A builder of small-parts assembly stations needs a short air-driven slide that carries a gripper or suction head between two set ends. It buys on a yearly call-off contract, so any unit must replace any other on the same holes, and worn seals must be changeable with common hand tools. We expect 1,500 a year.

The slides work indoors at 5 to 40 °C, inside the machine's guard, on filtered, unoiled air. The machine supplies valve and exhaust throttles, which slow heavy loads. If a throttle is left open, one arrival with full payload at full speed must do no damage.

Fixed interfaces:
- Machine plate: four M5 screws, 40 mm along by 36 across, driven from above. Two 4 mm pins, 40 apart on the centreline, each 3 ahead of a screw pair.
- Tooling on top: six M5 in rows 35 apart, spaced 35 then 40 from the rear. Two 4 mm pins on the centreline, one level with the front pair, one 35 behind.
- Tooling in front: four M5, 35 by 10.
- M5 air fittings, up to 10 across flats, and two 4 mm round magnetic switches.

The maker is a pneumatics firm with general machining and assembly. Its suppliers cover castings, sheet metal, mouldings, profiles, forgings, finishing and catalogue parts.

| Item | Target or limit |
|---|---|
| Stroke | 45 mm, each end adjustable inward by 4 mm |
| Payload | 2 kg |
| Speed | 500 mm/s |
| Force at 5 bar (pressure times area) | 74 N both ways |
| Air | 2 to 7 bar, proof 10.5 bar |
| Retracted size, without air fittings | 135 x 82 x 36 mm |
| Mass | 750 g |
| End position, steady pressure | repeats within 0.1 mm |
| Selling price | 220 euros |

## Design

## What sets the size

**1. Bore 15 mm, rod 6 mm.** The return stroke is the weaker one, because the rod takes area from the piston. At 0.5 N/mm², π/4 × (15² − 6²) gives 74 N back, and the full bore gives 88 N out. A 14 mm bore would give only 63 N back. At 7 bar the push is 124 N, which the stops must also hold.

**2. The hard case is the stop.** Payload and moving parts, 2.27 kg at 500 mm/s, bring 0.28 J to the stop with 124 N still pushing. That decides the pads, the guide and how the table is held.

## Fitting a cylinder and a guide into 36 mm

**3. The cylinder lies beside the guide.** Under it, the stack would be 21 mm of cylinder, 14 of guide and 9.5 of table, less a 1.5 mm seat: 43 mm. Behind it, two 97 mm lengths would pass the 135 mm limit. Side by side, the slide is 32 mm high and 73.25 wide.

**4. One cylinder, not two.** Two 12 mm bores would also give the force. With 3 mm between them they take 27 mm where one takes 15, and the width becomes 85 mm, over the limit of 82. They also double the covers, seals and honing, which adds cost.

**5. Aluminium for the large pieces.** Body, table and end plate come to about 370 g. In steel they would weigh over 1 kg.

## A push 35.5 mm off centre

**6. A bought ball guide.** A plain slide would overlap by 51 mm at full stroke, with its side forces about 34 mm apart. Each would about equal the push, and at a friction of 0.2 they would eat 40% of it. A wide size 12 miniature guide rolls instead. Its 46.1 mm carriage stays on the 95 mm rail at both stops, which sets the 97 mm body.

**7. Shoulders locate the guide.** The rail lies against one shoulder of the body, with the other 0.1 mm off. The carriage lies against a shoulder in the table, with 0.15 mm on its other side. Four M3 screws at about 2 kN each, 15.9 mm from the centre, hold 19 N m by friction at 0.15. The full blow asks for more, so the shoulder must help. Whether the joint then holds is still to be worked out, with the force and place of the shock absorbers named below.

**8. The rod floats in the end plate.** Rod and rail are never exactly parallel. A double-flanged bush on the rod's tip sits in a slot of the plate, with 0.3 mm of radial room and 0.2 mm end play. The rod only pushes and pulls.

## Stopping the table

**9. Stops outside the cylinder.** Adjustable stops in the covers would each need a sealed screw, and beside its 9 mm rod seal the front cover has less than 4 mm of wall. Two M5 screws in lugs of the table strike pads in a block on the body. The tails stand 5.3 mm past their lock nuts, which gives about 5 mm of adjustment. The stop line is 2.5 mm from the cylinder's axis in plan, so thrust held at a stop yaws the guide by only 0.3 N m. It lies 16.25 mm above that axis, which adds 2 N m of pitch.

**10. Urethane pads 6 mm across and 6 long.** At an estimated modulus of 180 N/mm² the rate is 180 × 28.3 / 6 = 848 N/mm. The full blow is 124 + √(124² + 2 × 848 × 284) = 829 N, and squeezes the pad 0.98 mm. Most of the pad lies in its pocket, so only 1.5 mm shows.

**11. Lugs and block are part of their parents.** The 3 mm of metal over the bore is too thin for block screws. At a lug's root, 829 N × 8.75 mm on a section 13.5 long and 8.5 high gives 28 N/mm². Even doubled for the notch at the fillet, that is low for 6063-T6, which yields at about 170.

**12. Nitrile buffers on the piston back up the pads.** They meet the covers about 0.9 mm after the outer stops land: 1 mm less the 0.1 mm by which the rod's end play lets the piston run ahead.

## Air, seals and switches

**13. Both ports are in the far side.** The table covers the top, the switches take the near side, and the cover fills most of the ledge's end. From each port a straight 4.2 mm hole runs 50 mm under the rail into a relief cut in the cylinder's wall. No cross-drilling needs a plug. At 500 mm/s the air moves at 177 × 500 / 13.9 = 6.4 m/s there.

**14. Seals enter without crossing sharp edges.** The 17 mm mouth lets the O-rings pass the circlip groove. The 16 mm seat lets the piston seal pass the front relief. Cones of 20 degrees lead them on. Grease serves in place of oil in the air.

**15. A ring magnet between piston and collar.** Aluminium and stainless 303 let its field reach the switches in two round grooves. The cylinder's hoses and the switch leads leave the fixed body, so they do not flex.

## Making 1,500 a year

- Body and table, 6063-T6: sawn from extrusions, then milled, tumbled and anodised. The profiles bring the ledge, switch grooves and stop rib. Both are drilled and tapped, and the body's bore is honed before anodising.
- End plate, 6061-T6: milled from 70 x 30 bar in two set-ups.
- Piston, collar and rear cover, 6061-T6: turned and anodised.
- Rod cover, phosphor bronze, and seal washer, brass: turned.
- Rod, stainless 303: turned, flats milled, ground. Rod-end bush, the same steel: turned.
- Stop screws, free-cutting steel: turned from hexagon bar, socket broached, nickel plated.
- Pads, TPU: moulded. Buffers, nitrile: die-cut.
- Bought: guide, magnet, seals, guide ring, O-rings, circlips, dowels, nuts and screws.

## Assembly and service

1. Press both pads into the body.
2. Fit the rear cover with its O-ring, and its circlip.
3. Build rod, front buffer, collar, magnet, piston, seal, guide ring and rear buffer. Grease them and slide them in from the front.
4. Add rod cover with its seals, washer and circlip.
5. Screw down the rail, moving the carriage aside to reach its screws.
6. Put dowels, stop screws and nuts into the table. Lower it 10 mm ahead of its place, slide it back to the carriage, press the shoulder home and tighten.
7. Fit the end plate with the bush in its slot, then screw the bush to the rod.
8. Set the stops and test for leaks.

On the machine, two mounting screws are reached through holes in the table when it is retracted, and two behind it when it is extended. For new seals, the end plate and front circlip come off and the piston draws out forwards. With its circlip out, the rear cover is then pushed out backwards.

## Check against the brief

- **Stroke and adjustment:** met, 45 mm and about 5 mm at each end.
- **Payload and speed:** to be tested. For steady work the throttles are set for 0.05 J at the stop, which is 2 kg at 210 mm/s or 0.13 kg at 500. More needs the shock absorbers named below.
- **Full payload at full speed:** missed. 829 N × 33 mm less 124 N × 35.5 mm is 23 N m of yaw, against the guide's static 27.8. Each 10 mm that the payload's centre lies above the table adds about 6 N m of pitch on the same balls, so the margin is gone before 10 mm, and 2 kg of tooling has its centre higher than that. At 0.98 mm of squeeze the buffers already touch, and on the return stroke the end plate stops only 0.05 mm short of the body. A warm pad is softer still. Before release the slide must get a small hydraulic shock absorber for each end, which over 5 mm brings the mean force down to 284 / 5 + 124 = 181 N. Each has to take 284 + 124 × 5 = 904 N mm, or 0.9 J, and its size and place are still to be worked out: a lug 8.5 mm high has no room for it beside the stop screw. It has to fit within 135 x 82 x 36 mm, adds to the price, and is to be tested by a run into each stop with 2 kg at 500 mm/s.
- **Force:** met, 88 N out and 74 N back, before seal friction.
- **Air:** running at 2 bar is to be tested. At proof pressure, 1.05 × 8 / 2 gives about 4 N/mm² in the cylinder wall; each unit's proof is to be tested. Nitrile seals and lithium grease suit 5 to 40 °C.
- **Size:** met as drawn, 118.5 x 73.25 x 32 mm, over the rear stop screw and without shock absorbers or air fittings.
- **Mass:** about 650 g by estimate, without shock absorbers, to be tested with them.
- **Repeatability:** to be tested. Going from 5 to 7 bar moves an end by (124 − 88) / 848 = 0.04 mm. At 7 bar the pad is squeezed by 124 / 848 = 0.15 mm, which grows with warmth and time, so the test must cover long holds and the whole range of temperature.
- **Interfaces:** met, with all holes and pins as given, 12 mm spot faces for the fittings and 4.2 mm grooves for the switches. That any unit puts the tool where the last one did isn't shown: the tolerances from the base pins through the guide's shoulders to the tooling pins must be worked out before release.
- **Seal change:** met, with hexagon keys, a spanner and circlip pliers.
- **Price:** not costed; parts and hours must be priced against the 220 euros before release. The single cylinder, the sawn extrusions and the catalogue guide and seals serve it.

Two hazards remain. With the air vented nothing holds the table. On an upright slide 2 kg could then drop 45 mm onto a hand, so before release for upright use a pilot-operated check valve, with a bleed for service, must sit at the port whose air carries the load, and be tested by cutting the air with 2 kg hanging. The air it shuts in can still lift the table, and bleeding it drops the load, so the table must be propped first and then bled before a hand goes in. The valve has still to be chosen, for a port that lies 6.5 mm above the machine plate and takes 10 mm across flats. The model still lacks both this valve and the shock absorbers. The 1 mm gap behind the end plate, and the stops, close with full thrust, so the slide must stay inside the guard.

design.py (build123d, millimetres) builds the pieces and their assembly, and ends with product, the parts list, where each made piece names the folder of its shop programs. Its other words: bodies: what moves as one, the first standing still; joins: how the copies of a body hold; joints: a tree, each at 0 in the pose drawn; flexible: thin and springy; stops: copies that meet at the end of a range; order: each copy with the way it comes from, and how far; show: about six seconds of the product at work; stands: false if it is held, hung or bolted down; mounted: what a wall, door or bench holds; carries: the load of its use; yearly: how many are made in a year; spec: the ratings, loads, sizes and flows of such a product; aside: pushed off its place meanwhile; drives: what moves each axis; tools: tool points with their payload.

FILE: design.py
"""Pneumatic slide table, bore 15, stroke 45: one cylinder beside a wide miniature ball guide."""
import math

from build123d import *


# The slide as a whole. x runs from the body's rear face, y from the table's centreline, z from the base.
STROKE = 45
LENGTH = 97  # body and table
HEIGHT = 32
WIDTH = 48.5  # table and end plate
GAP = 1  # between end plate and body, retracted
STEP = 1  # band, lugs, block and end plate lie this far under the table's top
LEAD = 0.3  # lead-in chamfer
BREAK = 0.2  # small chamfer on edges and on the mouths of threads
SIDE = WIDTH / 2
DECK = HEIGHT - STEP

# ISO metric coarse threads, and screw heads
M3, M4, M5 = 3, 4, 5
PITCH = {M3: 0.5, M4: 0.7, M5: 0.8}
CLEAR = {M3: 3.4, M4: 4.5, M5: 5.5}
SINK = {M3: 6.5, M4: 8, M5: 9.5}
CAP_D, CAP_KEY = 7, 3  # ISO 4762 M4
BUTTON_D, BUTTON_H, BUTTON_RIM, BUTTON_TOP, BUTTON_KEY = 5.7, 1.65, 0.25, 2.5, 2  # ISO 7380 M3

# Wide miniature ball guide, size 12 (MGW12C)
RAIL_L, RAIL_W, RAIL_H = 95, 24, 8.5
RAIL_PITCH, RAIL_SINK, RAIL_SCREW_L = 40, 4.5, 10
RAIL_Z = 10
GUIDE_H, GUIDE_GAP = 14, 3.4
CARRIAGE_L, CARRIAGE_BLOCK, CARRIAGE_W = 46.1, 31.3, 40
CARRIAGE_THREAD, CARRIAGE_SCREW_L = 3.6, 6
CARRIAGE_X = 26  # from the table's rear
CARRIAGE_HOLES = [(dx, dy) for dx in (-7.5, 7.5) for dy in (-14, 14)]
SEAT_ROOM = 0.1  # the rail lies against a shoulder at -y; a second one, this far off, keys it
CARRIAGE_ROOM = 0.15  # the carriage's datum flank lies against a shoulder at -y; a second one, this far off, keys it
RAIL_HOLES = [k * RAIL_PITCH for k in (-1, 0, 1)]

# Table, about its rear end's underside
TABLE_T = 9.5
TABLE_Z = HEIGHT - TABLE_T
POCKET_DEPTH = RAIL_Z + GUIDE_H - TABLE_Z  # the carriage's seat
POCKET_L = CARRIAGE_X + CARRIAGE_L / 2  # its end stops the carriage with the threads under their holes
POCKET_R = 3.5  # the cutter runs out past the carriage's corners
BAND_W = 11
WORK_ROWS = 35
WORK_XS = (8.5, 43.5, 83.5)
WORK_HOLES = [(x, s * WORK_ROWS / 2) for x in WORK_XS for s in (-1, 1)]
WORK_THREAD, WORK_DRILLED = 6, 7.2  # blind, so that no screw reaches the carriage
ACCESS_X, BOLT_ROWS = 64.5, 36
ACCESS_HOLES = [(ACCESS_X, s * BOLT_ROWS / 2) for s in (-1, 1)]
LOCATE_D, LOCATE_DEPTH = 4.02, 4  # 4 H9 once anodised, for ISO 2338 pins
LOCATE_X, SLOT_X, SLOT_L = WORK_XS[-1], LENGTH / 2, 5
CARRIAGE_SINK = 5
LUG_L, LUG_Y, LUG_R = 13.5, -37.5, 3

# Stops
STOP_Y, STOP_Z = -33, (TABLE_Z + DECK) / 2
STOP_L, STOP_AF, STOP_HEAD = 24, 8, 3.5
STOP_RELIEF_D, STOP_RELIEF_L = 3.8, 1.5
STOP_KEY, STOP_KEY_DEPTH, STOP_PILOT_D, STOP_PILOT_DEPTH = 2.5, 2.5, 2.55, 3.5  # hexagon socket in the tail
NUT_H = 4.7  # ISO 4032 M5
BLOCK_X, BLOCK_L, BLOCK_W, BLOCK_R = 65, 14, 12.5, 1
PAD_D, PAD_T = 6, 1.5  # urethane, struck by the stop screws' heads; it stands this far out of the block
PAD_POCKET_D, PAD_POCKET = 6.6, 4.5  # the pad's spring length lies in the block, with room to bulge
PAD_L = PAD_T + PAD_POCKET
PAD_HOLE, PAD_STEM_D, PAD_STEM_L = 3, 3.3, 2.2

# Body
LEDGE_Y0, LEDGE_Y1, LEDGE_H, LEDGE_CHAMFER = -49, -26, 21, 2
SKIM = 0.2  # the ledge is milled this far under its extruded face on both sides of the block
BASE_H = 12.5
WALL_Y = 21  # a wall as high as the ledge shields the guide's far side
SWITCH_ZS = (5.5, 14.5)
SWITCH_D, SWITCH_MOUTH, SWITCH_IN = 4.2, 3, 2  # for 4 mm round cylinder switches
BOLT_PITCH, BOLT_SEAT = 40, 5.5  # for ISO 4762 M5
BOLT_HOLES = [(GAP + x - dx, y) for dx in (BOLT_PITCH, 0) for x, y in ACCESS_HOLES]
BASE_PIN_X, BASE_SLOT_X = (LENGTH - BOLT_PITCH) / 2, (LENGTH + BOLT_PITCH) / 2  # locating hole and slot, as in the table

# Cylinder; depths run from the nearer end of the body
BORE = 15
BORE_Y, BORE_Z = -35.5, 10.5
MOUTH_D, MOUTH_L = 17, 5  # wider than a fitted O-ring, which so passes the circlip's groove untouched
SEAT_D = 16  # wider than the piston's seal, which so passes the front port untouched
CONE_ANGLE = 20  # of the cones that lead the seals from mouth to seat and from seat to bore
CONE = math.tan(math.radians(CONE_ANGLE))
MOUTH_CONE, SEAT_CONE = (MOUTH_D - SEAT_D) / 2 / CONE, (SEAT_D - BORE) / 2 / CONE
REAR_SEAT, FRONT_SEAT = 11.5, 18  # to where the bore begins
CLIP_EDGE, CLIP_GROOVE_W, CLIP_GROOVE_D, CLIP_T = 1.8, 1.1, 17.8, 1  # DIN 472 17 x 1
CLIP_IN = CLIP_EDGE + CLIP_GROOVE_W
PORT_IN, PORT_Z, PORT_THREAD = 14, 6.5, 6  # M5 x 0.8 ports to ISO 16030 in the far side
PORT_XS = (PORT_IN, LENGTH - PORT_IN)
PORT_FACE_D, PORT_FACE = 12, 0.5  # spot face for the fitting's gasket and its hexagon, up to 10 across flats
PORT_DRILLED = 50  # from the spot face, straight on under the rail into the relief
PORT_RELIEF_D, PORT_RELIEF_W = 12, 3  # a crescent in the cylinder's wall, into which the passage opens
PORT_RELIEF_Y, PORT_RELIEF_Z = -32, 8
PORT_Y = SIDE - PORT_FACE

# Covers: the head stops on the mouth's cone, the land carries the O-ring, and the air passes round the nose
HEAD_D, COVER_D, NOSE_D = MOUTH_D - 0.1, SEAT_D - 0.06, 11.5
REAR_LAND, FRONT_LAND = 10, 11.5  # depth at which the nose begins
REAR_FACE, FRONT_FACE = 13, FRONT_SEAT  # depth of the nose's end
RECESS_D, RECESS_DEPTH = 8.2, 1.5  # in the rear cover, for the piston's knob
ORING_BORE, ORING_CORD = 13.5, 1.5
ORING_AT, ORING_GROOVE_W, ORING_GROOVE_D = 8, 2, 13.6
WASHER_T, WASHER_HOLE = 1.5, 6.5
REAR_COVER_L = REAR_FACE - CLIP_IN
ROD_COVER_L = FRONT_FACE - CLIP_IN - WASHER_T
ROD_SEAL_D, ROD_SEAL_H, ROD_SEAL_ROOM = 9, 2.5, 3
LIP = 0.17  # a seal's lips stand out this far before fitting

# Piston and rod
ROD = 6
ROD_D = ROD - 0.04
RAMP_ANGLE = 30  # of the ramps on the rod, which its seal passes, and on the pads' stems
RAMP = math.tan(math.radians(RAMP_ANGLE))
OVERTRAVEL = 1  # the outer stops land this far before the buffers
BUFFER_D, BUFFER_HOLE, BUFFER_T = 12, 5.3, 1.5
PISTON_D, PISTON_L = 14.5, 10
KNOB_D, KNOB_T = 7.5, 0.8  # the rear buffer is buttoned over it
PISTON_SPIGOT = BUFFER_T + KNOB_T
PISTON_PILOT, PISTON_THREAD, PISTON_DRILLED = 1, 7.6, 8.7
PISTON_SEAL_D, PISTON_SEAL_W, PISTON_GROOVE_W = 10, 2, 2.5
RING_GROOVE_D, RING_D, RING_W = 11.9, BORE - 0.06, 2.4  # ISO 10766 guide ring, which keeps the piston off the bore
RING_AT, PISTON_SEAL_AT = 3.25, 7.25  # from the piston's rear face
MAGNET_D, MAGNET_HOLE, MAGNET_T, MAGNET_ROOM = 12, 6, 3, 3.25
COLLAR_T, COLLAR_HUB, COLLAR_HOLE = 2.75, 5.85, 4.1
COLLAR_L = COLLAR_T + MAGNET_ROOM + PISTON_PILOT
SPIGOT_L, SPIGOT_THREAD = 12.5, 7  # M4 end of the rod
ROD_AF, ROD_FLATS = 5, 5.5
ROD_THREAD, ROD_DRILLED = 7.5, 9
PISTON_X = REAR_FACE + OVERTRAVEL + BUFFER_T
SHOULDER_X = PISTON_X + PISTON_L + MAGNET_ROOM + COLLAR_T

# End plate, about its back's lower edge at the table's centreline, and the floating rod joint
PLATE_T, PLATE_R = 11.5, 2.5
ARM_Y, ARM_H = -43.5, 14
PLATE_X, PLATE_Z = LENGTH + GAP, BORE_Z - ARM_H / 2
PLATE_SCREW_YS, PLATE_SCREW_Z = (-12, 0, 12), 26.2
PLATE_SCREW_L, PLATE_SINK, PLATE_SINK_D = 14, 4.5, SINK[M4]  # counterbores to DIN 974-1
PLATE_THREAD, PLATE_DRILLED = 8, 9.3
DOWEL_D, DOWEL_L, DOWEL_YS = 3, 10, (-20, 20)
DOWEL_HOLE, DOWEL_ROOM = 3.03, 5.25  # slip fits, shut in between table and plate
FRONT_HOLES = [(s * WORK_ROWS / 2, z) for s in (-1, 1) for z in (5, 15)]
FRONT_THREAD, FRONT_DRILLED = 8, 9.3  # blind, so that no screw reaches the body
BUSH_D, BUSH_NECK_D = 10, 7
BUSH_BACK, BUSH_NECK, BUSH_FRONT, BUSH_PILOT = 2.5, 5, 3.5, 1.5
BUSH_L = BUSH_BACK + BUSH_NECK + BUSH_FRONT
FLOAT, END_PLAY, SLOT_LEAD = 0.3, 0.2, 0.5
ROD_SCREW_L, ROD_SCREW_HEAD = 16, 6.72  # ISO 10642 M3
ROD_L = PLATE_X + BUSH_PILOT - SHOULDER_X

BELOW = (Align.CENTER, Align.CENTER, Align.MAX)
ABOVE = (Align.CENTER, Align.CENTER, Align.MIN)


def core(d):
    """Tap drill of a coarse thread."""
    return d - PITCH[d]


def forward(x, y=BORE_Y, z=BORE_Z, turn=0):
    """A round piece with its z toward the front."""
    return Location((x, y, z), (0, 90, turn))


def backward(x, y=BORE_Y, z=BORE_Z, turn=0):
    """A round piece with its z toward the rear."""
    return Location((x, y, z), (0, -90, turn))


def half_section(*points):
    """The (radius, z) outline of a round piece."""
    with BuildSketch(Plane.XZ) as section:
        with BuildLine():
            Polyline(*points, close=True)
        make_face()
    return section.sketch


def groove(r, root, at, width):
    """Corners of a square groove in a half section that runs toward +z."""
    return [(r, at - width / 2), (root, at - width / 2), (root, at + width / 2), (r, at + width / 2)]


def locators(hole_x, slot_x):
    """A hole for one locating pin, and a slot for the other, which so takes an error of pitch."""
    with BuildSketch() as pair:
        with Locations((hole_x, 0)):
            Circle(LOCATE_D / 2)
        with Locations((slot_x, 0)):
            SlotOverall(SLOT_L, LOCATE_D)
    return pair.sketch


def body_section(stock=0.0):
    """The body's extrusion, without its bore; stock is left on the base and in the rail's seat."""
    left, right = -RAIL_W / 2 + stock, RAIL_W / 2 + SEAT_ROOM - stock
    top, rib0, rib1 = LEDGE_H + SKIM, STOP_Y - BLOCK_W / 2, STOP_Y + BLOCK_W / 2
    with BuildSketch() as section:
        with BuildLine():
            Polyline((LEDGE_Y0, -stock), (SIDE, -stock), (SIDE, LEDGE_H), (WALL_Y, LEDGE_H), (WALL_Y, BASE_H),
                     (right, BASE_H), (right, RAIL_Z + stock), (left, RAIL_Z + stock), (left, BASE_H),
                     (LEDGE_Y1, BASE_H), (LEDGE_Y1, top), (rib1, top), (rib1, DECK), (rib0, DECK), (rib0, top),
                     (LEDGE_Y0 + LEDGE_CHAMFER + SKIM, top), (LEDGE_Y0, LEDGE_H - LEDGE_CHAMFER), close=True)
        make_face()
        with Locations(*[(LEDGE_Y0 + SWITCH_IN, z) for z in SWITCH_ZS]):
            Circle(SWITCH_D / 2, mode=Mode.SUBTRACT)
            Rectangle(SWITCH_IN, SWITCH_MOUTH, align=(Align.MAX, Align.CENTER), mode=Mode.SUBTRACT)
    return section.sketch


def cover_seat(depth):
    """Half section of a cover's seat: mouth with its circlip groove, cone, seat, and cone into the bore."""
    mouth, seat = MOUTH_D / 2, SEAT_D / 2
    return [(0, 0), (mouth + LEAD, 0), (mouth, LEAD), *groove(mouth, CLIP_GROOVE_D / 2, CLIP_IN - CLIP_GROOVE_W / 2, CLIP_GROOVE_W),
            (mouth, MOUTH_L), (seat, MOUTH_L + MOUTH_CONE), (seat, depth - SEAT_CONE), (BORE / 2, depth), (0, depth)]


def make_body():
    rear, front, far = Plane.YZ, Plane.YZ.offset(LENGTH), Plane.XZ.offset(-PORT_Y)
    with BuildPart() as body:
        with BuildSketch(rear):
            add(body_section())
        extrude(amount=LENGTH)
        # The rib is milled away but for the stop block, whose ends blend into the ledge
        with BuildSketch(Plane.XZ) as waste:
            with Locations((0, LEDGE_H)):
                Rectangle(LENGTH, DECK, align=(Align.MIN, Align.MIN))
            with Locations((BLOCK_X, LEDGE_H)):
                Rectangle(BLOCK_L, DECK, align=(Align.MIN, Align.MIN), mode=Mode.SUBTRACT)
            fillet(waste.vertices().group_by(Axis.Y)[0].sort_by(Axis.X)[1:3], BLOCK_R)
        extrude(amount=-LEDGE_Y0, mode=Mode.SUBTRACT)
        chamfer([e for e in body.edges().filter_by(Axis.X).filter_by_position(Axis.Z, BASE_H - LEAD, BASE_H + LEAD)
                 if abs(e.center().Y) < RAIL_W / 2 + 2 * SEAT_ROOM], LEAD)
        # Pockets for the pads
        with Locations(backward(BLOCK_X, STOP_Y, STOP_Z), forward(BLOCK_X + BLOCK_L, STOP_Y, STOP_Z)):
            CounterBoreHole(PAD_HOLE / 2, PAD_POCKET_D / 2, PAD_POCKET, BLOCK_L)
        # Cylinder bore and cover seats
        with Locations(front), Locations((BORE_Y, BORE_Z)):
            Hole(BORE / 2)
        with BuildSketch(Plane.XZ.offset(-BORE_Y)):
            with BuildLine():
                Polyline(*[(x, BORE_Z + r) for r, x in cover_seat(REAR_SEAT)], close=True)
            make_face()
            with BuildLine():
                Polyline(*[(LENGTH - x, BORE_Z + r) for r, x in cover_seat(FRONT_SEAT)], close=True)
            make_face()
        revolve(axis=Axis((0, BORE_Y, BORE_Z), (1, 0, 0)), mode=Mode.SUBTRACT)
        # Ports and their passages
        with Locations(far), Locations(*[(x, PORT_Z) for x in PORT_XS]):
            Cylinder(PORT_FACE_D / 2, PORT_FACE, align=BELOW, mode=Mode.SUBTRACT)
            Cylinder(M5 / 2, PORT_THREAD, align=ABOVE, mode=Mode.SUBTRACT)
            Cylinder(core(M5) / 2, PORT_DRILLED, align=ABOVE, mode=Mode.SUBTRACT)
            with Locations((0, 0, PORT_DRILLED)):
                Cone(core(M5) / 2, 0, core(M5) / 2 / math.tan(math.radians(59)), align=ABOVE, mode=Mode.SUBTRACT)
        with Locations(*[forward(x, PORT_RELIEF_Y, PORT_RELIEF_Z) for x in PORT_XS]):
            Cylinder(PORT_RELIEF_D / 2, PORT_RELIEF_W, mode=Mode.SUBTRACT)
        # Rail threads, mounting holes, locating hole and slot
        with Locations(*[(LENGTH / 2 + x, 0, RAIL_Z) for x in RAIL_HOLES]):
            Hole(M4 / 2)
        with Locations(*[(x, y, LEDGE_H) for x, y in BOLT_HOLES]):
            CounterBoreHole(CLEAR[M5] / 2, SINK[M5] / 2, LEDGE_H - BOLT_SEAT)
        extrude(locators(BASE_PIN_X, BASE_SLOT_X), amount=LOCATE_DEPTH, mode=Mode.SUBTRACT)
        chamfer([e for e in body.edges().group_by(Axis.Z)[0]
                 if any((e.center() - Vector(x, 0)).length < SLOT_L for x in (BASE_PIN_X, BASE_SLOT_X))], LEAD)
    return body.part


def table_section(stock=0.0):
    """The table's extrusion with its flange; stock is left on the top lands."""
    top, low, band = TABLE_T + stock, TABLE_T - STEP, BAND_W / 2
    with BuildSketch() as section:
        with BuildLine():
            Polyline((LUG_Y, 0), (SIDE, 0), (SIDE, top), (band, top), (band, low), (-band, low), (-band, top), (-SIDE, top),
                     (-SIDE, low), (LUG_Y, low), close=True)
        make_face()
    return section.sketch


def make_table():
    top, front = Plane.XY.offset(TABLE_T), Plane.YZ.offset(LENGTH)
    with BuildPart() as table:
        with BuildSketch(Plane.YZ):
            add(table_section())
        extrude(amount=LENGTH)
        # The flange is milled away between the two stopper lugs
        with BuildSketch() as notch:
            with Locations((LENGTH / 2, -SIDE)):
                Rectangle(LENGTH - 2 * LUG_L, SIDE, align=(Align.CENTER, Align.MAX))
            fillet(notch.vertices().group_by(Axis.Y)[-1], LUG_R)
        extrude(amount=TABLE_T, mode=Mode.SUBTRACT)
        with Locations(front), Locations((STOP_Y, STOP_Z - TABLE_Z)):
            Hole(M5 / 2)
        # Seat for the carriage, open at the rear, with a lead-in
        with BuildSketch(), Locations((POCKET_L, CARRIAGE_ROOM / 2)):
            Rectangle(POCKET_L, CARRIAGE_W + CARRIAGE_ROOM, align=(Align.MAX, Align.CENTER))
            with GridLocations(0, CARRIAGE_W + CARRIAGE_ROOM - 2 * POCKET_R, 1, 2):
                Circle(POCKET_R)
        extrude(amount=POCKET_DEPTH, mode=Mode.SUBTRACT)
        chamfer([e for e in table.edges().group_by(Axis.Z)[0]
                 if 0 < e.center().X < ACCESS_X and abs(e.center().Y) < CARRIAGE_W / 2 + LEAD], LEAD)
        # Work threads, access holes and carriage screws
        with Locations(top):
            with Locations(*WORK_HOLES):
                CounterBoreHole(core(M5) / 2, M5 / 2, WORK_THREAD, WORK_DRILLED)
                CounterSinkHole(M5 / 2, M5 / 2 + BREAK, WORK_THREAD, 90)
            with Locations(*ACCESS_HOLES):
                CounterSinkHole(SINK[M5] / 2, SINK[M5] / 2 + LEAD, counter_sink_angle=90)
            with Locations((CARRIAGE_X, 0)), Locations(*CARRIAGE_HOLES):
                CounterBoreHole(CLEAR[M3] / 2, SINK[M3] / 2, CARRIAGE_SINK)
                CounterSinkHole(SINK[M3] / 2, SINK[M3] / 2 + LEAD, CARRIAGE_SINK, 90)
        # Locating hole and slot in the band
        with BuildSketch(top.offset(-STEP)):
            add(locators(LOCATE_X, SLOT_X))
        extrude(amount=-LOCATE_DEPTH, mode=Mode.SUBTRACT)
        # End plate screws and dowels
        with Locations(front), Locations((0, PLATE_SCREW_Z - TABLE_Z)):
            with Locations(*[(y, 0) for y in PLATE_SCREW_YS]):
                CounterBoreHole(core(M4) / 2, M4 / 2, PLATE_THREAD, PLATE_DRILLED)
            with Locations(*[(y, 0) for y in DOWEL_YS]):
                CounterSinkHole(DOWEL_HOLE / 2, DOWEL_HOLE / 2 + LEAD, DOWEL_ROOM, 90)
    return table.part


def plate_outline():
    """Corners (y, z) of the end plate; the fifth is the inside corner."""
    return [(ARM_Y, 0), (SIDE, 0), (SIDE, DECK - PLATE_Z), (-SIDE, DECK - PLATE_Z), (-SIDE, ARM_H), (ARM_Y, ARM_H)]


def make_end_plate():
    back, front = Plane.YZ, Plane.YZ.offset(PLATE_T)
    web0, web1 = BUSH_BACK + END_PLAY / 2, BUSH_BACK + BUSH_NECK - END_PLAY / 2
    with BuildPart() as plate:
        with BuildSketch(back) as outline:
            with BuildLine():
                Polyline(*plate_outline(), close=True)
            make_face()
            fillet(outline.vertices().sort_by_distance((-SIDE, ARM_H, 0))[0], PLATE_R)
        extrude(amount=PLATE_T)
        # Stepped slot, open below, for the rod-end bush
        for d, x0, x1 in ((BUSH_D, 0, web0), (BUSH_NECK_D, web0, web1), (BUSH_D, web1, PLATE_T)):
            with BuildSketch(back.offset(x0)):
                SlotCenterPoint((BORE_Y, 0), (BORE_Y, ARM_H / 2), d + 2 * FLOAT)
                with Locations((BORE_Y, 0)):
                    Trapezoid(d + 2 * (FLOAT + SLOT_LEAD), SLOT_LEAD, 45, align=(Align.CENTER, Align.MIN))
            extrude(amount=x1 - x0, mode=Mode.SUBTRACT)
        with Locations(front):
            with Locations(*[(y, PLATE_SCREW_Z - PLATE_Z) for y in PLATE_SCREW_YS]):
                CounterBoreHole(CLEAR[M4] / 2, PLATE_SINK_D / 2, PLATE_SINK)
            with Locations(*FRONT_HOLES):
                CounterBoreHole(core(M5) / 2, M5 / 2, FRONT_THREAD, FRONT_DRILLED)
                CounterSinkHole(M5 / 2, M5 / 2 + BREAK, FRONT_THREAD, 90)
        with Locations(*[Location((0, y, PLATE_SCREW_Z - PLATE_Z), (0, -90, 0)) for y in DOWEL_YS]):
            CounterSinkHole(DOWEL_HOLE / 2, DOWEL_HOLE / 2 + LEAD, DOWEL_ROOM, 90)
    return plate.part


def cone_depth(d):
    """Depth at which the mouth's cone has this diameter."""
    return MOUTH_L + (MOUTH_D - d) / 2 / CONE


def cover_outside(face, land, length):
    """Outside of both covers from the inner face: nose, land with its O-ring groove, stop cone, head."""
    nose, r, head = NOSE_D / 2, COVER_D / 2, HEAD_D / 2
    return [(nose - LEAD, 0), (nose, LEAD), (nose, face - land), (r - BREAK, face - land), (r, face - land + BREAK),
            *groove(r, ORING_GROOVE_D / 2, face - ORING_AT, ORING_GROOVE_W),
            (r, face - cone_depth(COVER_D)), (head, face - cone_depth(HEAD_D)), (head, length)]


def make_rear_cover():
    with BuildPart() as cover:
        revolve(half_section((0, 0), *cover_outside(REAR_FACE, REAR_LAND, REAR_COVER_L), (0, REAR_COVER_L)), Axis.Z)
        Cylinder(RECESS_D / 2, RECESS_DEPTH, align=ABOVE, mode=Mode.SUBTRACT)
    return cover.part


def make_rod_cover():
    floor = ROD_COVER_L - ROD_SEAL_ROOM
    with BuildPart() as cover:
        revolve(half_section((ROD / 2 + LEAD, 0), *cover_outside(FRONT_FACE, FRONT_LAND, ROD_COVER_L),
                             (ROD_SEAL_D / 2 + LEAD, ROD_COVER_L), (ROD_SEAL_D / 2, ROD_COVER_L - LEAD),
                             (ROD_SEAL_D / 2, floor), (ROD / 2, floor), (ROD / 2, LEAD)), Axis.Z)
    return cover.part


def make_seal_washer():
    with BuildPart() as washer:
        Cylinder(HEAD_D / 2, WASHER_T, align=ABOVE)
        chamfer(washer.edges().sort_by(Axis.Z)[0], LEAD)
        Hole(WASHER_HOLE / 2)
    return washer.part


def make_piston():
    """From its rear face; the spigot carries the rear buffer, and the blind thread lets no air by."""
    r, knob = PISTON_D / 2, KNOB_D / 2
    with BuildPart() as piston:
        revolve(half_section((0, -PISTON_SPIGOT), (knob - LEAD, -PISTON_SPIGOT), (knob, LEAD - PISTON_SPIGOT),
                             (knob, -BUFFER_T), (ROD / 2, -BUFFER_T), (ROD / 2, 0),
                             (r - LEAD, 0), (r, LEAD), *groove(r, RING_GROOVE_D / 2, RING_AT, PISTON_GROOVE_W),
                             *groove(r, PISTON_SEAL_D / 2, PISTON_SEAL_AT, PISTON_GROOVE_W),
                             (r, PISTON_L - LEAD), (r - LEAD, PISTON_L), (0, PISTON_L)), Axis.Z)
        with Locations((0, 0, PISTON_L)):
            CounterBoreHole(core(M4) / 2, M4 / 2, PISTON_THREAD, PISTON_DRILLED)
            CounterSinkHole(MAGNET_HOLE / 2, MAGNET_HOLE / 2 + LEAD, PISTON_PILOT, 90)
    return piston.part


def make_piston_collar():
    """From its hub's end, which is piloted in the piston; the hub carries the magnet."""
    r, hub, flange = PISTON_D / 2, COLLAR_HUB / 2, COLLAR_L - COLLAR_T
    with BuildPart() as collar:
        revolve(half_section((COLLAR_HOLE / 2, 0), (hub - LEAD, 0), (hub, LEAD), (hub, flange), (r - LEAD, flange), (r, flange + LEAD),
                             (r, COLLAR_L - LEAD), (r - LEAD, COLLAR_L),
                             (COLLAR_HOLE / 2 + LEAD, COLLAR_L), (COLLAR_HOLE / 2, COLLAR_L - LEAD)), Axis.Z)
    return collar.part


def make_piston_rod():
    """From the shoulder that the collar bears on."""
    r, tip, flat = ROD_D / 2, PITCH[M4] * 0.7, ROD_AF / 2
    with BuildPart() as rod:
        revolve(half_section((0, -SPIGOT_L), (M4 / 2 - tip, -SPIGOT_L), (M4 / 2, tip - SPIGOT_L), (M4 / 2, 0), (r, 0),
                             (r, ROD_L - LEAD / RAMP), (r - LEAD, ROD_L), (0, ROD_L)), Axis.Z)
        with Locations((0, 0, ROD_L)):
            CounterBoreHole(core(M3) / 2, M3 / 2, ROD_THREAD, ROD_DRILLED)
        # Spanner flats; they end in ramps, so that the rod seal passes them unhurt
        with BuildSketch(Plane.XZ):
            with BuildLine():
                Polyline((flat, ROD_L), (flat, ROD_L - ROD_FLATS), (flat + 1, ROD_L - ROD_FLATS - 1 / RAMP), (flat + 1, ROD_L), close=True)
            make_face()
            mirror(about=Plane.YZ)
        extrude(amount=ROD, both=True, mode=Mode.SUBTRACT)
    return rod.part


def make_rod_end_bush():
    r, n0, n1 = BUSH_D / 2, BUSH_BACK, BUSH_BACK + BUSH_NECK
    with BuildPart() as bush:
        revolve(half_section((ROD / 2 + LEAD, 0), (r - LEAD, 0), (r, LEAD), (r, n0 - LEAD), (r - LEAD, n0), (BUSH_NECK_D / 2, n0),
                             (BUSH_NECK_D / 2, n1), (r - LEAD, n1), (r, n1 + LEAD), (r, BUSH_L - LEAD), (r - LEAD, BUSH_L),
                             (0, BUSH_L), (0, BUSH_PILOT), (ROD / 2, BUSH_PILOT), (ROD / 2, LEAD)), Axis.Z)
        with Locations((0, 0, BUSH_L)):
            CounterSinkHole(CLEAR[M3] / 2, ROD_SCREW_HEAD / 2, counter_sink_angle=90)
    return bush.part


def hexagon_envelope(af, height):
    """Half section that chamfers a hexagon's corners at 30 degrees on both faces."""
    r, drop = af / 2, math.tan(math.radians(30))
    return half_section((0, 0), (r, 0), (r + 1, drop), (r + 1, height - drop), (r, height), (0, height))


def make_stop_screw():
    """From the underside of its striking head; the M5 shank points to -z."""
    tip = PITCH[M5] * 0.7
    with BuildPart() as screw:
        with BuildSketch():
            RegularPolygon(STOP_AF / 2, 6, major_radius=False)
        extrude(amount=STOP_HEAD)
        revolve(hexagon_envelope(STOP_AF, STOP_HEAD), Axis.Z, mode=Mode.INTERSECT)
        revolve(half_section((0, 0), (STOP_RELIEF_D / 2, 0), (STOP_RELIEF_D / 2, -STOP_RELIEF_L), (M5 / 2, -STOP_RELIEF_L),
                             (M5 / 2, tip - STOP_L), (M5 / 2 - tip, -STOP_L), (0, -STOP_L)), Axis.Z)
        with BuildSketch(Plane.XY.offset(-STOP_L)):
            RegularPolygon(STOP_KEY / 2, 6, major_radius=False)
        extrude(amount=STOP_KEY_DEPTH, mode=Mode.SUBTRACT)
        with Locations((0, 0, -STOP_L)):
            Cylinder(STOP_PILOT_D / 2, STOP_PILOT_DEPTH, align=ABOVE, mode=Mode.SUBTRACT)
    return screw.part


def make_stop_pad():
    """From its foot, which stands on the pocket's floor; the plain stem is pressed into the block."""
    stem, draft = PAD_STEM_D / 2, math.tan(math.radians(0.5))
    with BuildPart() as pad:
        revolve(half_section((0, PAD_L), (PAD_D / 2 - PAD_L * draft, PAD_L), (PAD_D / 2, 0), (stem, 0),
                             (stem, LEAD / RAMP - PAD_STEM_L), (stem - LEAD, -PAD_STEM_L), (0, -PAD_STEM_L)), Axis.Z)
        fillet(pad.edges().filter_by(GeomType.CIRCLE).sort_by(Axis.Z)[-1], LEAD)
    return pad.part


def make_buffer():
    with BuildPart() as buffer:
        Cylinder(BUFFER_D / 2, BUFFER_T, align=ABOVE)
        Hole(BUFFER_HOLE / 2)
    return buffer.part


# Bought parts


def rail_section(play=0.0):
    """The rail across its length, with a ball track in each flank."""
    with BuildSketch(Plane.YZ) as section:
        Rectangle(RAIL_W + 2 * play, RAIL_H + play, align=(Align.CENTER, Align.MIN))
        chamfer(section.vertices(), LEAD)
        with Locations((0, 0.7 * RAIL_H)), GridLocations(RAIL_W + 0.6, 0, 2, 1):
            Circle(1.2 - play, mode=Mode.SUBTRACT)
    return section.sketch


def make_rail():
    with BuildPart() as rail:
        extrude(rail_section(), amount=RAIL_L / 2, both=True)
        with Locations(*[(x, 0, RAIL_H) for x in RAIL_HOLES]):
            CounterBoreHole(CLEAR[M4] / 2, SINK[M4] / 2, RAIL_SINK)
    return rail.part


def make_carriage():
    """About the rail's underside: steel block, ball return caps and wipers."""
    high, wiper = GUIDE_H - GUIDE_GAP, 1.2
    with BuildPart() as carriage:
        with Locations((0, 0, GUIDE_GAP)):
            Box(CARRIAGE_BLOCK, CARRIAGE_W, high, align=ABOVE)
            chamfer(carriage.edges().filter_by(Axis.X), BREAK)
            Box(CARRIAGE_L - 2 * wiper, CARRIAGE_W - 0.8, high - 0.6, align=ABOVE)
            Box(CARRIAGE_L, CARRIAGE_W - 2, high - 0.6, align=ABOVE)
        extrude(rail_section(0.05), amount=CARRIAGE_L / 2, both=True, mode=Mode.SUBTRACT)
        with Locations((0, 0, GUIDE_H)), Locations(*CARRIAGE_HOLES):
            Hole(M3 / 2, CARRIAGE_THREAD)
    return carriage.part


def make_magnet():
    with BuildPart() as magnet:
        Cylinder(MAGNET_D / 2, MAGNET_T, align=ABOVE)
        Hole(MAGNET_HOLE / 2)
        fillet(magnet.edges().filter_by(GeomType.CIRCLE), 0.2)
    return magnet.part


def make_piston_seal():
    """Waisted double-acting seal about its middle, drawn before fitting."""
    r0, r1 = PISTON_SEAL_D / 2 - LIP, BORE / 2 + LIP
    with BuildPart() as seal:
        with BuildSketch(Plane.XZ):
            with Locations(((r0 + r1) / 2, 0)):
                SlotOverall(r1 - r0, PISTON_SEAL_W)
                with GridLocations(0, PISTON_SEAL_W + 0.6, 1, 2):
                    Circle(0.5, mode=Mode.SUBTRACT)
        revolve(axis=Axis.Z)
    return seal.part


def make_guide_ring():
    """About its middle; a slanted cut lets it open over the piston."""
    with BuildPart() as ring:
        Cylinder(RING_D / 2, RING_W)
        Hole(RING_GROOVE_D / 2)
        with Locations((BORE / 2, 0, 0)):
            Box(BORE / 2, 0.8, 3 * RING_W, rotation=(30, 0, 0), mode=Mode.SUBTRACT)
    return ring.part


def make_rod_seal():
    """U-cup from its heel, the lips toward +z, drawn before fitting."""
    r0, r1, h = ROD / 2, ROD_SEAL_D / 2, ROD_SEAL_H
    mid = (r0 + r1) / 2
    with BuildPart() as seal:
        revolve(half_section((r0 + 0.05, 0), (r1 - 0.05, 0), (r1 - 0.05, 0.4 * h), (r1 + LIP, 0.85 * h), (r1 - LIP, h), (mid + 0.3, h),
                             (mid, 0.5 * h), (mid - 0.3, h), (r0 + LIP, h), (r0 - LIP, 0.85 * h), (r0 + 0.05, 0.4 * h)), Axis.Z)
    return seal.part


def make_o_ring():
    with BuildPart() as ring:
        Torus((ORING_BORE + ORING_CORD) / 2, ORING_CORD / 2)
    return ring.part


def make_circlip():
    """DIN 472 17 x 1, sprung into its groove."""
    outer, lug, back, hole, gap = CLIP_GROOVE_D / 2, 3.9, 2.1, 1.7, 4.4
    reach, across = outer - lug + hole, gap / 2 + hole
    turn = math.asin(across / reach)
    with BuildPart() as ring:
        with BuildSketch() as flat:
            Circle(outer + back)
            with Locations((0, -0.2 * back)):
                Circle(outer - 0.8 * back, mode=Mode.SUBTRACT)
            with Locations(Rot(0, 0, math.degrees(turn))), Locations((-gap / 4, -outer)):
                Rectangle(2 * hole + gap / 2, 2 * lug)
            mirror(about=Plane.YZ)
            Circle(outer, mode=Mode.INTERSECT)
            Rectangle(gap, 2 * outer, align=(Align.CENTER, Align.MAX), mode=Mode.SUBTRACT)
            fillet(flat.vertices(), 0.2 * back)
            with Locations(*[(s * across, -reach * math.cos(turn)) for s in (-1, 1)]):
                Circle(hole / 2, mode=Mode.SUBTRACT)
        extrude(amount=CLIP_T)
    return ring.part


def key_socket(af, z):
    with BuildSketch(Plane.XY.offset(z)) as socket:
        RegularPolygon(af / 2, 6, major_radius=False)
    return socket.sketch


def make_cap_screw(length):
    with BuildPart() as screw:
        Cylinder(CAP_D / 2, M4, align=ABOVE)
        chamfer(screw.edges().sort_by(Axis.Z)[-1], 0.09 * M4)
        Cylinder(M4 / 2, length, align=BELOW)
        chamfer(screw.edges().sort_by(Axis.Z)[0], 0.12 * M4)
        extrude(key_socket(CAP_KEY, M4), amount=-0.55 * M4, mode=Mode.SUBTRACT)
    return screw.part


def make_carriage_screw():
    rim, top = (BUTTON_D / 2, BUTTON_RIM), (BUTTON_TOP / 2, BUTTON_H)
    with BuildPart() as screw:
        with BuildSketch(Plane.XZ):
            with BuildLine():
                Polyline(top, (0, BUTTON_H), (0, 0), (BUTTON_D / 2, 0), rim)
                RadiusArc(top, rim, BUTTON_D / 2)
            make_face()
        revolve(axis=Axis.Z)
        Cylinder(M3 / 2, CARRIAGE_SCREW_L, align=BELOW)
        chamfer(screw.edges().sort_by(Axis.Z)[0], 0.12 * M3)
        extrude(key_socket(BUTTON_KEY, BUTTON_H), amount=-0.65 * BUTTON_H, mode=Mode.SUBTRACT)
    return screw.part


def make_rod_screw():
    cone = (ROD_SCREW_HEAD - M3) / 2
    with BuildPart() as screw:
        revolve(half_section((0, 0), (ROD_SCREW_HEAD / 2, 0), (M3 / 2, -cone), (M3 / 2, LEAD - ROD_SCREW_L),
                             (M3 / 2 - LEAD, -ROD_SCREW_L), (0, -ROD_SCREW_L)), Axis.Z)
        extrude(key_socket(2, 0), amount=-1.3, mode=Mode.SUBTRACT)
    return screw.part


def make_lock_nut():
    with BuildPart() as nut:
        extrude(key_socket(STOP_AF, 0), amount=NUT_H)
        revolve(hexagon_envelope(STOP_AF, NUT_H), Axis.Z, mode=Mode.INTERSECT)
        Hole(M5 / 2)
    return nut.part


def make_dowel():
    with BuildPart() as dowel:
        Cylinder(DOWEL_D / 2, DOWEL_L, align=ABOVE)
        chamfer(dowel.edges().filter_by(GeomType.CIRCLE), LEAD)
    return dowel.part

ROD_COVER_X = LENGTH - FRONT_FACE
REAR_STRIKE = BLOCK_X - PAD_T - STROKE
FRONT_STRIKE = BLOCK_X + BLOCK_L + PAD_T

if __name__ == "__main__":
    o_ring, circlip, buffer, pad = make_o_ring(), make_circlip(), make_buffer(), make_stop_pad()
    stop_screw, lock_nut, dowel = make_stop_screw(), make_lock_nut(), make_dowel()
    rail_screw, carriage_screw, plate_screw = make_cap_screw(RAIL_SCREW_L), make_carriage_screw(), make_cap_screw(PLATE_SCREW_L)
    assembly = Compound(children=[
        Location() * make_body(),  # Body-1
        backward(BLOCK_X + PAD_POCKET, STOP_Y, STOP_Z) * pad,  # Stop pad-1
        forward(BLOCK_X + BLOCK_L - PAD_POCKET, STOP_Y, STOP_Z) * pad,  # Stop pad-2
        backward(REAR_FACE) * make_rear_cover(),  # Rear cover-1
        backward(ORING_AT) * o_ring,  # Cover O-ring-1
        backward(CLIP_IN) * circlip,  # Circlip-1
        forward(ROD_COVER_X) * make_rod_cover(),  # Rod cover-1
        forward(LENGTH - ORING_AT) * o_ring,  # Cover O-ring-2
        backward(ROD_COVER_X + ROD_COVER_L) * make_rod_seal(),  # Rod seal-1
        forward(ROD_COVER_X + ROD_COVER_L) * make_seal_washer(),  # Seal washer-1
        forward(LENGTH - CLIP_IN) * circlip,  # Circlip-2
        Location((LENGTH / 2, 0, RAIL_Z)) * make_rail(),  # Rail-1
        *[Location((LENGTH / 2 + x, 0, RAIL_Z + RAIL_H - RAIL_SINK)) * rail_screw for x in RAIL_HOLES],  # Rail screw
        Location((GAP + CARRIAGE_X, 0, RAIL_Z)) * make_carriage(),  # Carriage-1
        Location((GAP, 0, TABLE_Z)) * make_table(),  # Table-1
        *[Location((GAP + CARRIAGE_X + x, y, HEIGHT - CARRIAGE_SINK)) * carriage_screw for x, y in CARRIAGE_HOLES],  # Carriage screw
        Location((PLATE_X, 0, PLATE_Z)) * make_end_plate(),  # End plate-1
        *[forward(PLATE_X - DOWEL_ROOM, y, PLATE_SCREW_Z) * dowel for y in DOWEL_YS],  # Dowel
        *[forward(PLATE_X + PLATE_T - PLATE_SINK, y, PLATE_SCREW_Z) * plate_screw for y in PLATE_SCREW_YS],  # Plate screw
        forward(REAR_STRIKE - STOP_HEAD, STOP_Y, STOP_Z, 30) * stop_screw,  # Stop screw-1
        backward(FRONT_STRIKE + STOP_HEAD, STOP_Y, STOP_Z, 30) * stop_screw,  # Stop screw-2
        backward(GAP, STOP_Y, STOP_Z, 30) * lock_nut,  # Lock nut-1
        forward(PLATE_X, STOP_Y, STOP_Z) * lock_nut,  # Lock nut-2
        forward(SHOULDER_X, turn=90) * make_piston_rod(),  # Piston rod-1
        forward(SHOULDER_X - COLLAR_L) * make_piston_collar(),  # Piston collar-1
        forward(PISTON_X + PISTON_L) * make_magnet(),  # Magnet-1
        forward(PISTON_X) * make_piston(),  # Piston-1
        forward(PISTON_X + PISTON_SEAL_AT) * make_piston_seal(),  # Piston seal-1
        forward(PISTON_X + RING_AT, turn=90) * make_guide_ring(),  # Guide ring-1
        backward(PISTON_X) * buffer,  # Buffer-1
        forward(SHOULDER_X) * buffer,  # Buffer-2
        forward(PLATE_X) * make_rod_end_bush(),  # Rod-end bush-1
        forward(PLATE_X + BUSH_L) * make_rod_screw(),  # Rod screw-1
    ])


def copies(name, count):
    return [f"{name}-{k + 1}" for k in range(count)]


def thread(male, d, start, end):
    return {"male": male, "d": d, "pitch": PITCH[d], "from": list(start), "to": list(end)}


def thrust(bar, rod=0):
    """Newtons on the piston; with the rod's diameter, on the return stroke."""
    return round(bar / 10 * math.pi / 4 * (BORE ** 2 - rod ** 2))


GUIDE = f"profile rail and carriage miniature 12 wide (MGW12C), {RAIL_L} long, 3.92 kN"
PAYLOAD, SPEED, MOVING_KG = 2, 500, 0.27  # kg, mm/s, and the table's own mass
PAD_MODULUS = 180  # N/mm2, polyester urethane of about 58 Shore D
PAD_RATE = PAD_MODULUS * math.pi / 4 * PAD_D ** 2 / PAD_L
ENERGY = (PAYLOAD + MOVING_KG) * SPEED ** 2 / 2000  # N mm
KNOCK = round(thrust(7) + math.sqrt(thrust(7) ** 2 + 2 * PAD_RATE * ENERGY))
FRONT, REAR, UP = [1, 0, 0], [-1, 0, 0], [0, 0, 1]

product = {
    "name": "Pneumatic slide table, bore 15, stroke 45",
    "yearly": 1500,
    "pieces": {
        "Body": {"folder": "body", "material": "aluminium 6063-T6", "finish": "anodised aluminium"},
        "Table": {"folder": "table", "material": "aluminium 6063-T6", "finish": "anodised aluminium",
                  "threads": [thread(False, M5, (x, STOP_Y, STOP_Z - TABLE_Z), (x + LUG_L, STOP_Y, STOP_Z - TABLE_Z)) for x in (0, LENGTH - LUG_L)]},
        "End plate": {"folder": "end_plate", "material": "aluminium 6061-T6", "finish": "anodised aluminium"},
        "Rear cover": {"folder": "rear_cover", "material": "aluminium 6061-T6", "finish": "anodised aluminium"},
        "Rod cover": {"folder": "rod_cover", "material": "phosphor bronze", "finish": "bronze"},
        "Seal washer": {"folder": "seal_washer", "material": "brass C360", "finish": "brass"},
        "Piston": {"folder": "piston", "material": "aluminium 6061-T6", "finish": "anodised aluminium",
                   "threads": [thread(False, M4, (0, 0, PISTON_L - PISTON_PILOT), (0, 0, PISTON_L - PISTON_THREAD))]},
        "Piston collar": {"folder": "piston_collar", "material": "aluminium 6061-T6", "finish": "anodised aluminium"},
        "Piston rod": {"folder": "piston_rod", "material": "stainless steel 303", "finish": "ground stainless steel",
                       "threads": [thread(True, M4, (0, 0, -SPIGOT_L), (0, 0, SPIGOT_THREAD - SPIGOT_L))]},
        "Rod-end bush": {"folder": "rod_end_bush", "material": "stainless steel 303", "finish": "stainless steel"},
        "Stop screw": {"folder": "stop_screw", "material": "free-cutting steel 11SMnPb30", "finish": "nickel",
                       "threads": [thread(True, M5, (0, 0, -STOP_L), (0, 0, -STOP_RELIEF_L))]},
        "Stop pad": {"folder": "stop_pad", "material": "TPU", "finish": "#a8923a plastic"},
        "Buffer": {"folder": "buffer", "material": "rubber NBR", "finish": "black rubber"},
        "Rail": {"bought": GUIDE, "material": "bearing steel", "finish": "ground steel", "grams": 141},
        "Carriage": {"bought": GUIDE, "material": "bearing steel", "finish": "ground steel", "grams": 71,
                     "threads": [thread(False, M3, (x, y, GUIDE_H), (x, y, GUIDE_H - CARRIAGE_THREAD)) for x, y in CARRIAGE_HOLES]},
        "Magnet": {"bought": "ring magnet 12 x 6 x 3, magnetised along, neodymium", "material": "neodymium magnet", "finish": "nickel", "grams": 1.9},
        "Piston seal": {"bought": "pneumatic piston seal 15 x 10 x 2, double-acting, NBR, 10 bar", "material": "rubber NBR", "finish": "black rubber", "grams": 0.2},
        "Guide ring": {"bought": "piston guide ring ISO 10766, 15 x 11.9 x 2.5, split, carbon-filled PTFE", "material": "PTFE",
                       "finish": "dark grey plastic", "grams": 0.3, "flexible": True},
        "Rod seal": {"bought": "pneumatic rod seal 6 x 9 x 2.5, U-cup, NBR, 10 bar", "material": "rubber NBR", "finish": "black rubber", "grams": 0.1},
        "Cover O-ring": {"bought": f"ORING {ORING_BORE}x{ORING_CORD}", "material": "rubber NBR"},
        "Circlip": {"bought": "bore circlip DIN 472 17 x 1, groove 17.8 x 1.1", "material": "spring steel", "finish": "blackened spring steel", "grams": 0.65, "flexible": True},
        "Rail screw": {"bought": f"ISO4762 M4x{RAIL_SCREW_L}", "finish": "stainless steel"},
        "Carriage screw": {"bought": f"ISO7380 M3x{CARRIAGE_SCREW_L}", "finish": "nickel"},
        "Plate screw": {"bought": f"ISO4762 M4x{PLATE_SCREW_L}", "finish": "stainless steel"},
        "Rod screw": {"bought": f"ISO10642 M3x{ROD_SCREW_L}", "finish": "stainless steel"},
        "Lock nut": {"bought": "ISO4032 M5", "finish": "nickel"},
        "Dowel": {"bought": f"ISO2338 {DOWEL_D}x{DOWEL_L}"},
    },
    "bodies": {
        "body": ["Body-1"],
        "table": ["Table-1", "Carriage-1", *copies("Carriage screw", 4), "End plate-1", *copies("Dowel", 2), *copies("Plate screw", 3),
                  *copies("Stop screw", 2), *copies("Lock nut", 2), "Piston rod-1", "Piston collar-1", "Magnet-1", "Piston-1",
                  "Piston seal-1", "Guide ring-1", *copies("Buffer", 2), "Rod-end bush-1", "Rod screw-1"],
    },
    "joins": [
        *[[pad, "Body-1", "press"] for pad in copies("Stop pad", 2)],
        ["Buffer-1", "Piston-1", "press"],  # stretched over the knob into its groove
        ["Buffer-2", "Piston rod-1", "press"],  # stretched on
        ["Magnet-1", "Piston-1", "glue"],  # the collar leaves it room, so that it is never crushed
        # These are screwed, with a thread locker of medium strength that a key or spanner still undoes
        ["Piston-1", "Piston rod-1", "glue"],
        ["Rod screw-1", "Piston rod-1", "glue"],
        *[[screw, "Body-1", "glue"] for screw in copies("Rail screw", 3)],
        *[[screw, "Carriage-1", "glue"] for screw in copies("Carriage screw", 4)],
        *[[screw, "Table-1", "glue"] for screw in copies("Plate screw", 3)],
    ],
    "joints": [{"name": "slide", "type": "slide", "on": "body", "moves": "table",
                "at": [GAP + CARRIAGE_X, 0, RAIL_Z + GUIDE_H], "axis": FRONT, "range": [0, STROKE]}],
    "stops": [{"joint": "slide", "at": 0, "between": ["Stop screw-2", "Stop pad-2"]},
              {"joint": "slide", "at": STROKE, "between": ["Stop screw-1", "Stop pad-1"]}],
    # Supply: filtered air, 2 to 7 bar, from the host's 5/2 valve, which its stop button vents.
    # The rear M5 port extends the table, the front one retracts it; exhaust throttles in them set the speed.
    # Nothing on the slide is electric: the user's two 24 V switches go in the grooves and sense the magnet.
    # Rated and peak are the push at 5 and 7 bar; the rod's area leaves 74 and 104 N on the way back
    "drives": [{"joint": "slide", "by": ["Body-1", "Piston-1"], "rated": thrust(5), "peak": thrust(7), "speed": SPEED, "brake": False}],
    "tools": [{"on": "Table-1", "at": [GAP + LENGTH / 2, 0, HEIGHT], "payload_kg": PAYLOAD}],
    "order": [
        {"put": ["Body-1"]},
        {"put": ["Stop pad-1"], "from": REAR, "travel": 10},
        {"put": ["Stop pad-2"], "from": FRONT, "travel": 10},
        # Bore, rod, guide ring and all seals go in with lithium grease, which lasts their life: the air needs no oil
        {"group": "rear cover", "steps": [
            {"put": ["Rear cover-1"]},
            {"put": ["Cover O-ring-1"], "from": FRONT, "travel": 10}]},
        {"put": ["@rear cover"], "from": REAR, "travel": 20},
        {"put": ["Circlip-1"], "from": REAR, "travel": 10},
        {"group": "piston", "steps": [
            {"put": ["Piston rod-1"]},
            {"put": ["Buffer-2"], "from": REAR, "travel": 20},
            {"put": ["Piston collar-1"], "from": REAR, "travel": 20},
            {"put": ["Magnet-1"], "from": REAR, "travel": 20},
            {"put": ["Piston-1"], "from": REAR, "travel": 15},
            {"put": ["Piston seal-1"], "from": REAR, "travel": 15},
            {"put": ["Guide ring-1"], "from": REAR, "travel": 10},
            {"put": ["Buffer-1"], "from": REAR, "travel": 5}]},
        {"put": ["@piston"], "from": FRONT, "travel": 90},
        {"group": "rod cover", "steps": [
            {"put": ["Rod cover-1"]},
            {"put": ["Cover O-ring-2"], "from": REAR, "travel": 15},
            {"put": ["Rod seal-1"], "from": FRONT, "travel": 10}]},
        {"put": ["@rod cover"], "from": FRONT, "travel": 25},
        {"put": ["Seal washer-1"], "from": FRONT, "travel": 15},
        {"put": ["Circlip-2"], "from": FRONT, "travel": 15},
        {"put": ["Rail-1", "Carriage-1"], "from": UP, "travel": 25},
        {"put": ["Rail screw-3"], "from": UP, "travel": 20},
        # The carriage is run forward along its rail to uncover the two rear holes
        {"put": ["Rail screw-1", "Rail screw-2"], "from": UP, "travel": 20, "aside": {"Carriage-1": [50, 0, 0]}},
        {"group": "table", "steps": [
            {"put": ["Table-1"]},
            {"put": copies("Dowel", 2), "from": FRONT, "travel": 10},
            {"put": ["Stop screw-1"], "from": FRONT, "travel": 26},
            {"put": ["Stop screw-2"], "from": REAR, "travel": 26},
            {"put": ["Lock nut-1"], "from": REAR, "travel": 15},
            {"put": ["Lock nut-2"], "from": FRONT, "travel": 15}]},
        # The table comes down ahead of its place, clear of the pads, and slides back until its seat's end meets the carriage
        {"put": ["@table"], "path": [[10, 0, 0], [0, 0, 35]]},
        # The seat's shoulder at -y is pressed against the carriage while these are tightened
        {"put": copies("Carriage screw", 4), "from": UP, "travel": 15},
        # With the slide on end, the bush lies in the plate's slot on its front flange, and its pilot finds the rod
        {"group": "end plate", "steps": [
            {"put": ["End plate-1"]},
            {"put": ["Rod-end bush-1"], "from": [0, 0, -1], "travel": 15}]},
        {"put": ["@end plate"], "from": FRONT, "travel": 15},
        {"put": copies("Plate screw", 3), "from": FRONT, "travel": 22},
        {"put": ["Rod screw-1"], "from": FRONT, "travel": 20},
    ],
    "show": [{"move": {"slide": STROKE}, "seconds": 1.5}, {"move": {"slide": 0}, "seconds": 1.5},
             {"move": {"slide": STROKE}, "seconds": 0.7}, {"move": {"slide": STROKE}, "seconds": 0.8},
             {"move": {"slide": 0}, "seconds": 0.7}, {"move": {"slide": 0}, "seconds": 0.8}],
    "stands": False,
    "mounted": ["Body-1"],  # inside the host's guard: the stops and the end plate's gap close with the full thrust
    "carries": [{"on": ["Table-1"], "newtons": 20}],
    "spec": {
        "grams": 650,
        "size": [PLATE_X + PLATE_T - (REAR_STRIKE - STOP_HEAD - STOP_L), SIDE - LEDGE_Y0, HEIGHT],
        "mates": [["Body-1", "M5"], ["Table-1", "M5"], ["End plate-1", "M5"]],
        # Rated is the push on the whole piston; the force that is asked for is the weaker return stroke's
        "work": [{"drive": "slide", "by": "fluid", "out": "slide", "travel": STROKE, "newtons": thrust(5, ROD), "rated": thrust(5)}],
        # Proof pressure, full thrust, and the hardest blow at a stop
        "loads": [{"in": "Body-1", "bar": 10.5}, {"joint": "slide", "newtons": thrust(7)},
                  {"on": "Stop pad-1", "newtons": KNOCK, "way": FRONT, "at": [BLOCK_X - PAD_T, STOP_Y, STOP_Z]},
                  {"on": "Stop screw-2", "newtons": KNOCK, "way": FRONT, "at": [FRONT_STRIKE, STOP_Y, STOP_Z]}],
        "flows": [
            {"of": "air", "bar": 7, "in": [PORT_XS[0], PORT_Y - 1, PORT_Z], "out": [REAR_FACE + OVERTRAVEL, BORE_Y, BORE_Z + 6.8], "bore": 1.5},
            {"of": "air", "bar": 7, "in": [PORT_XS[1], PORT_Y - 1, PORT_Z], "out": [ROD_COVER_X - OVERTRAVEL, BORE_Y, BORE_Z + 6.8], "bore": 1.5}],
    },
}
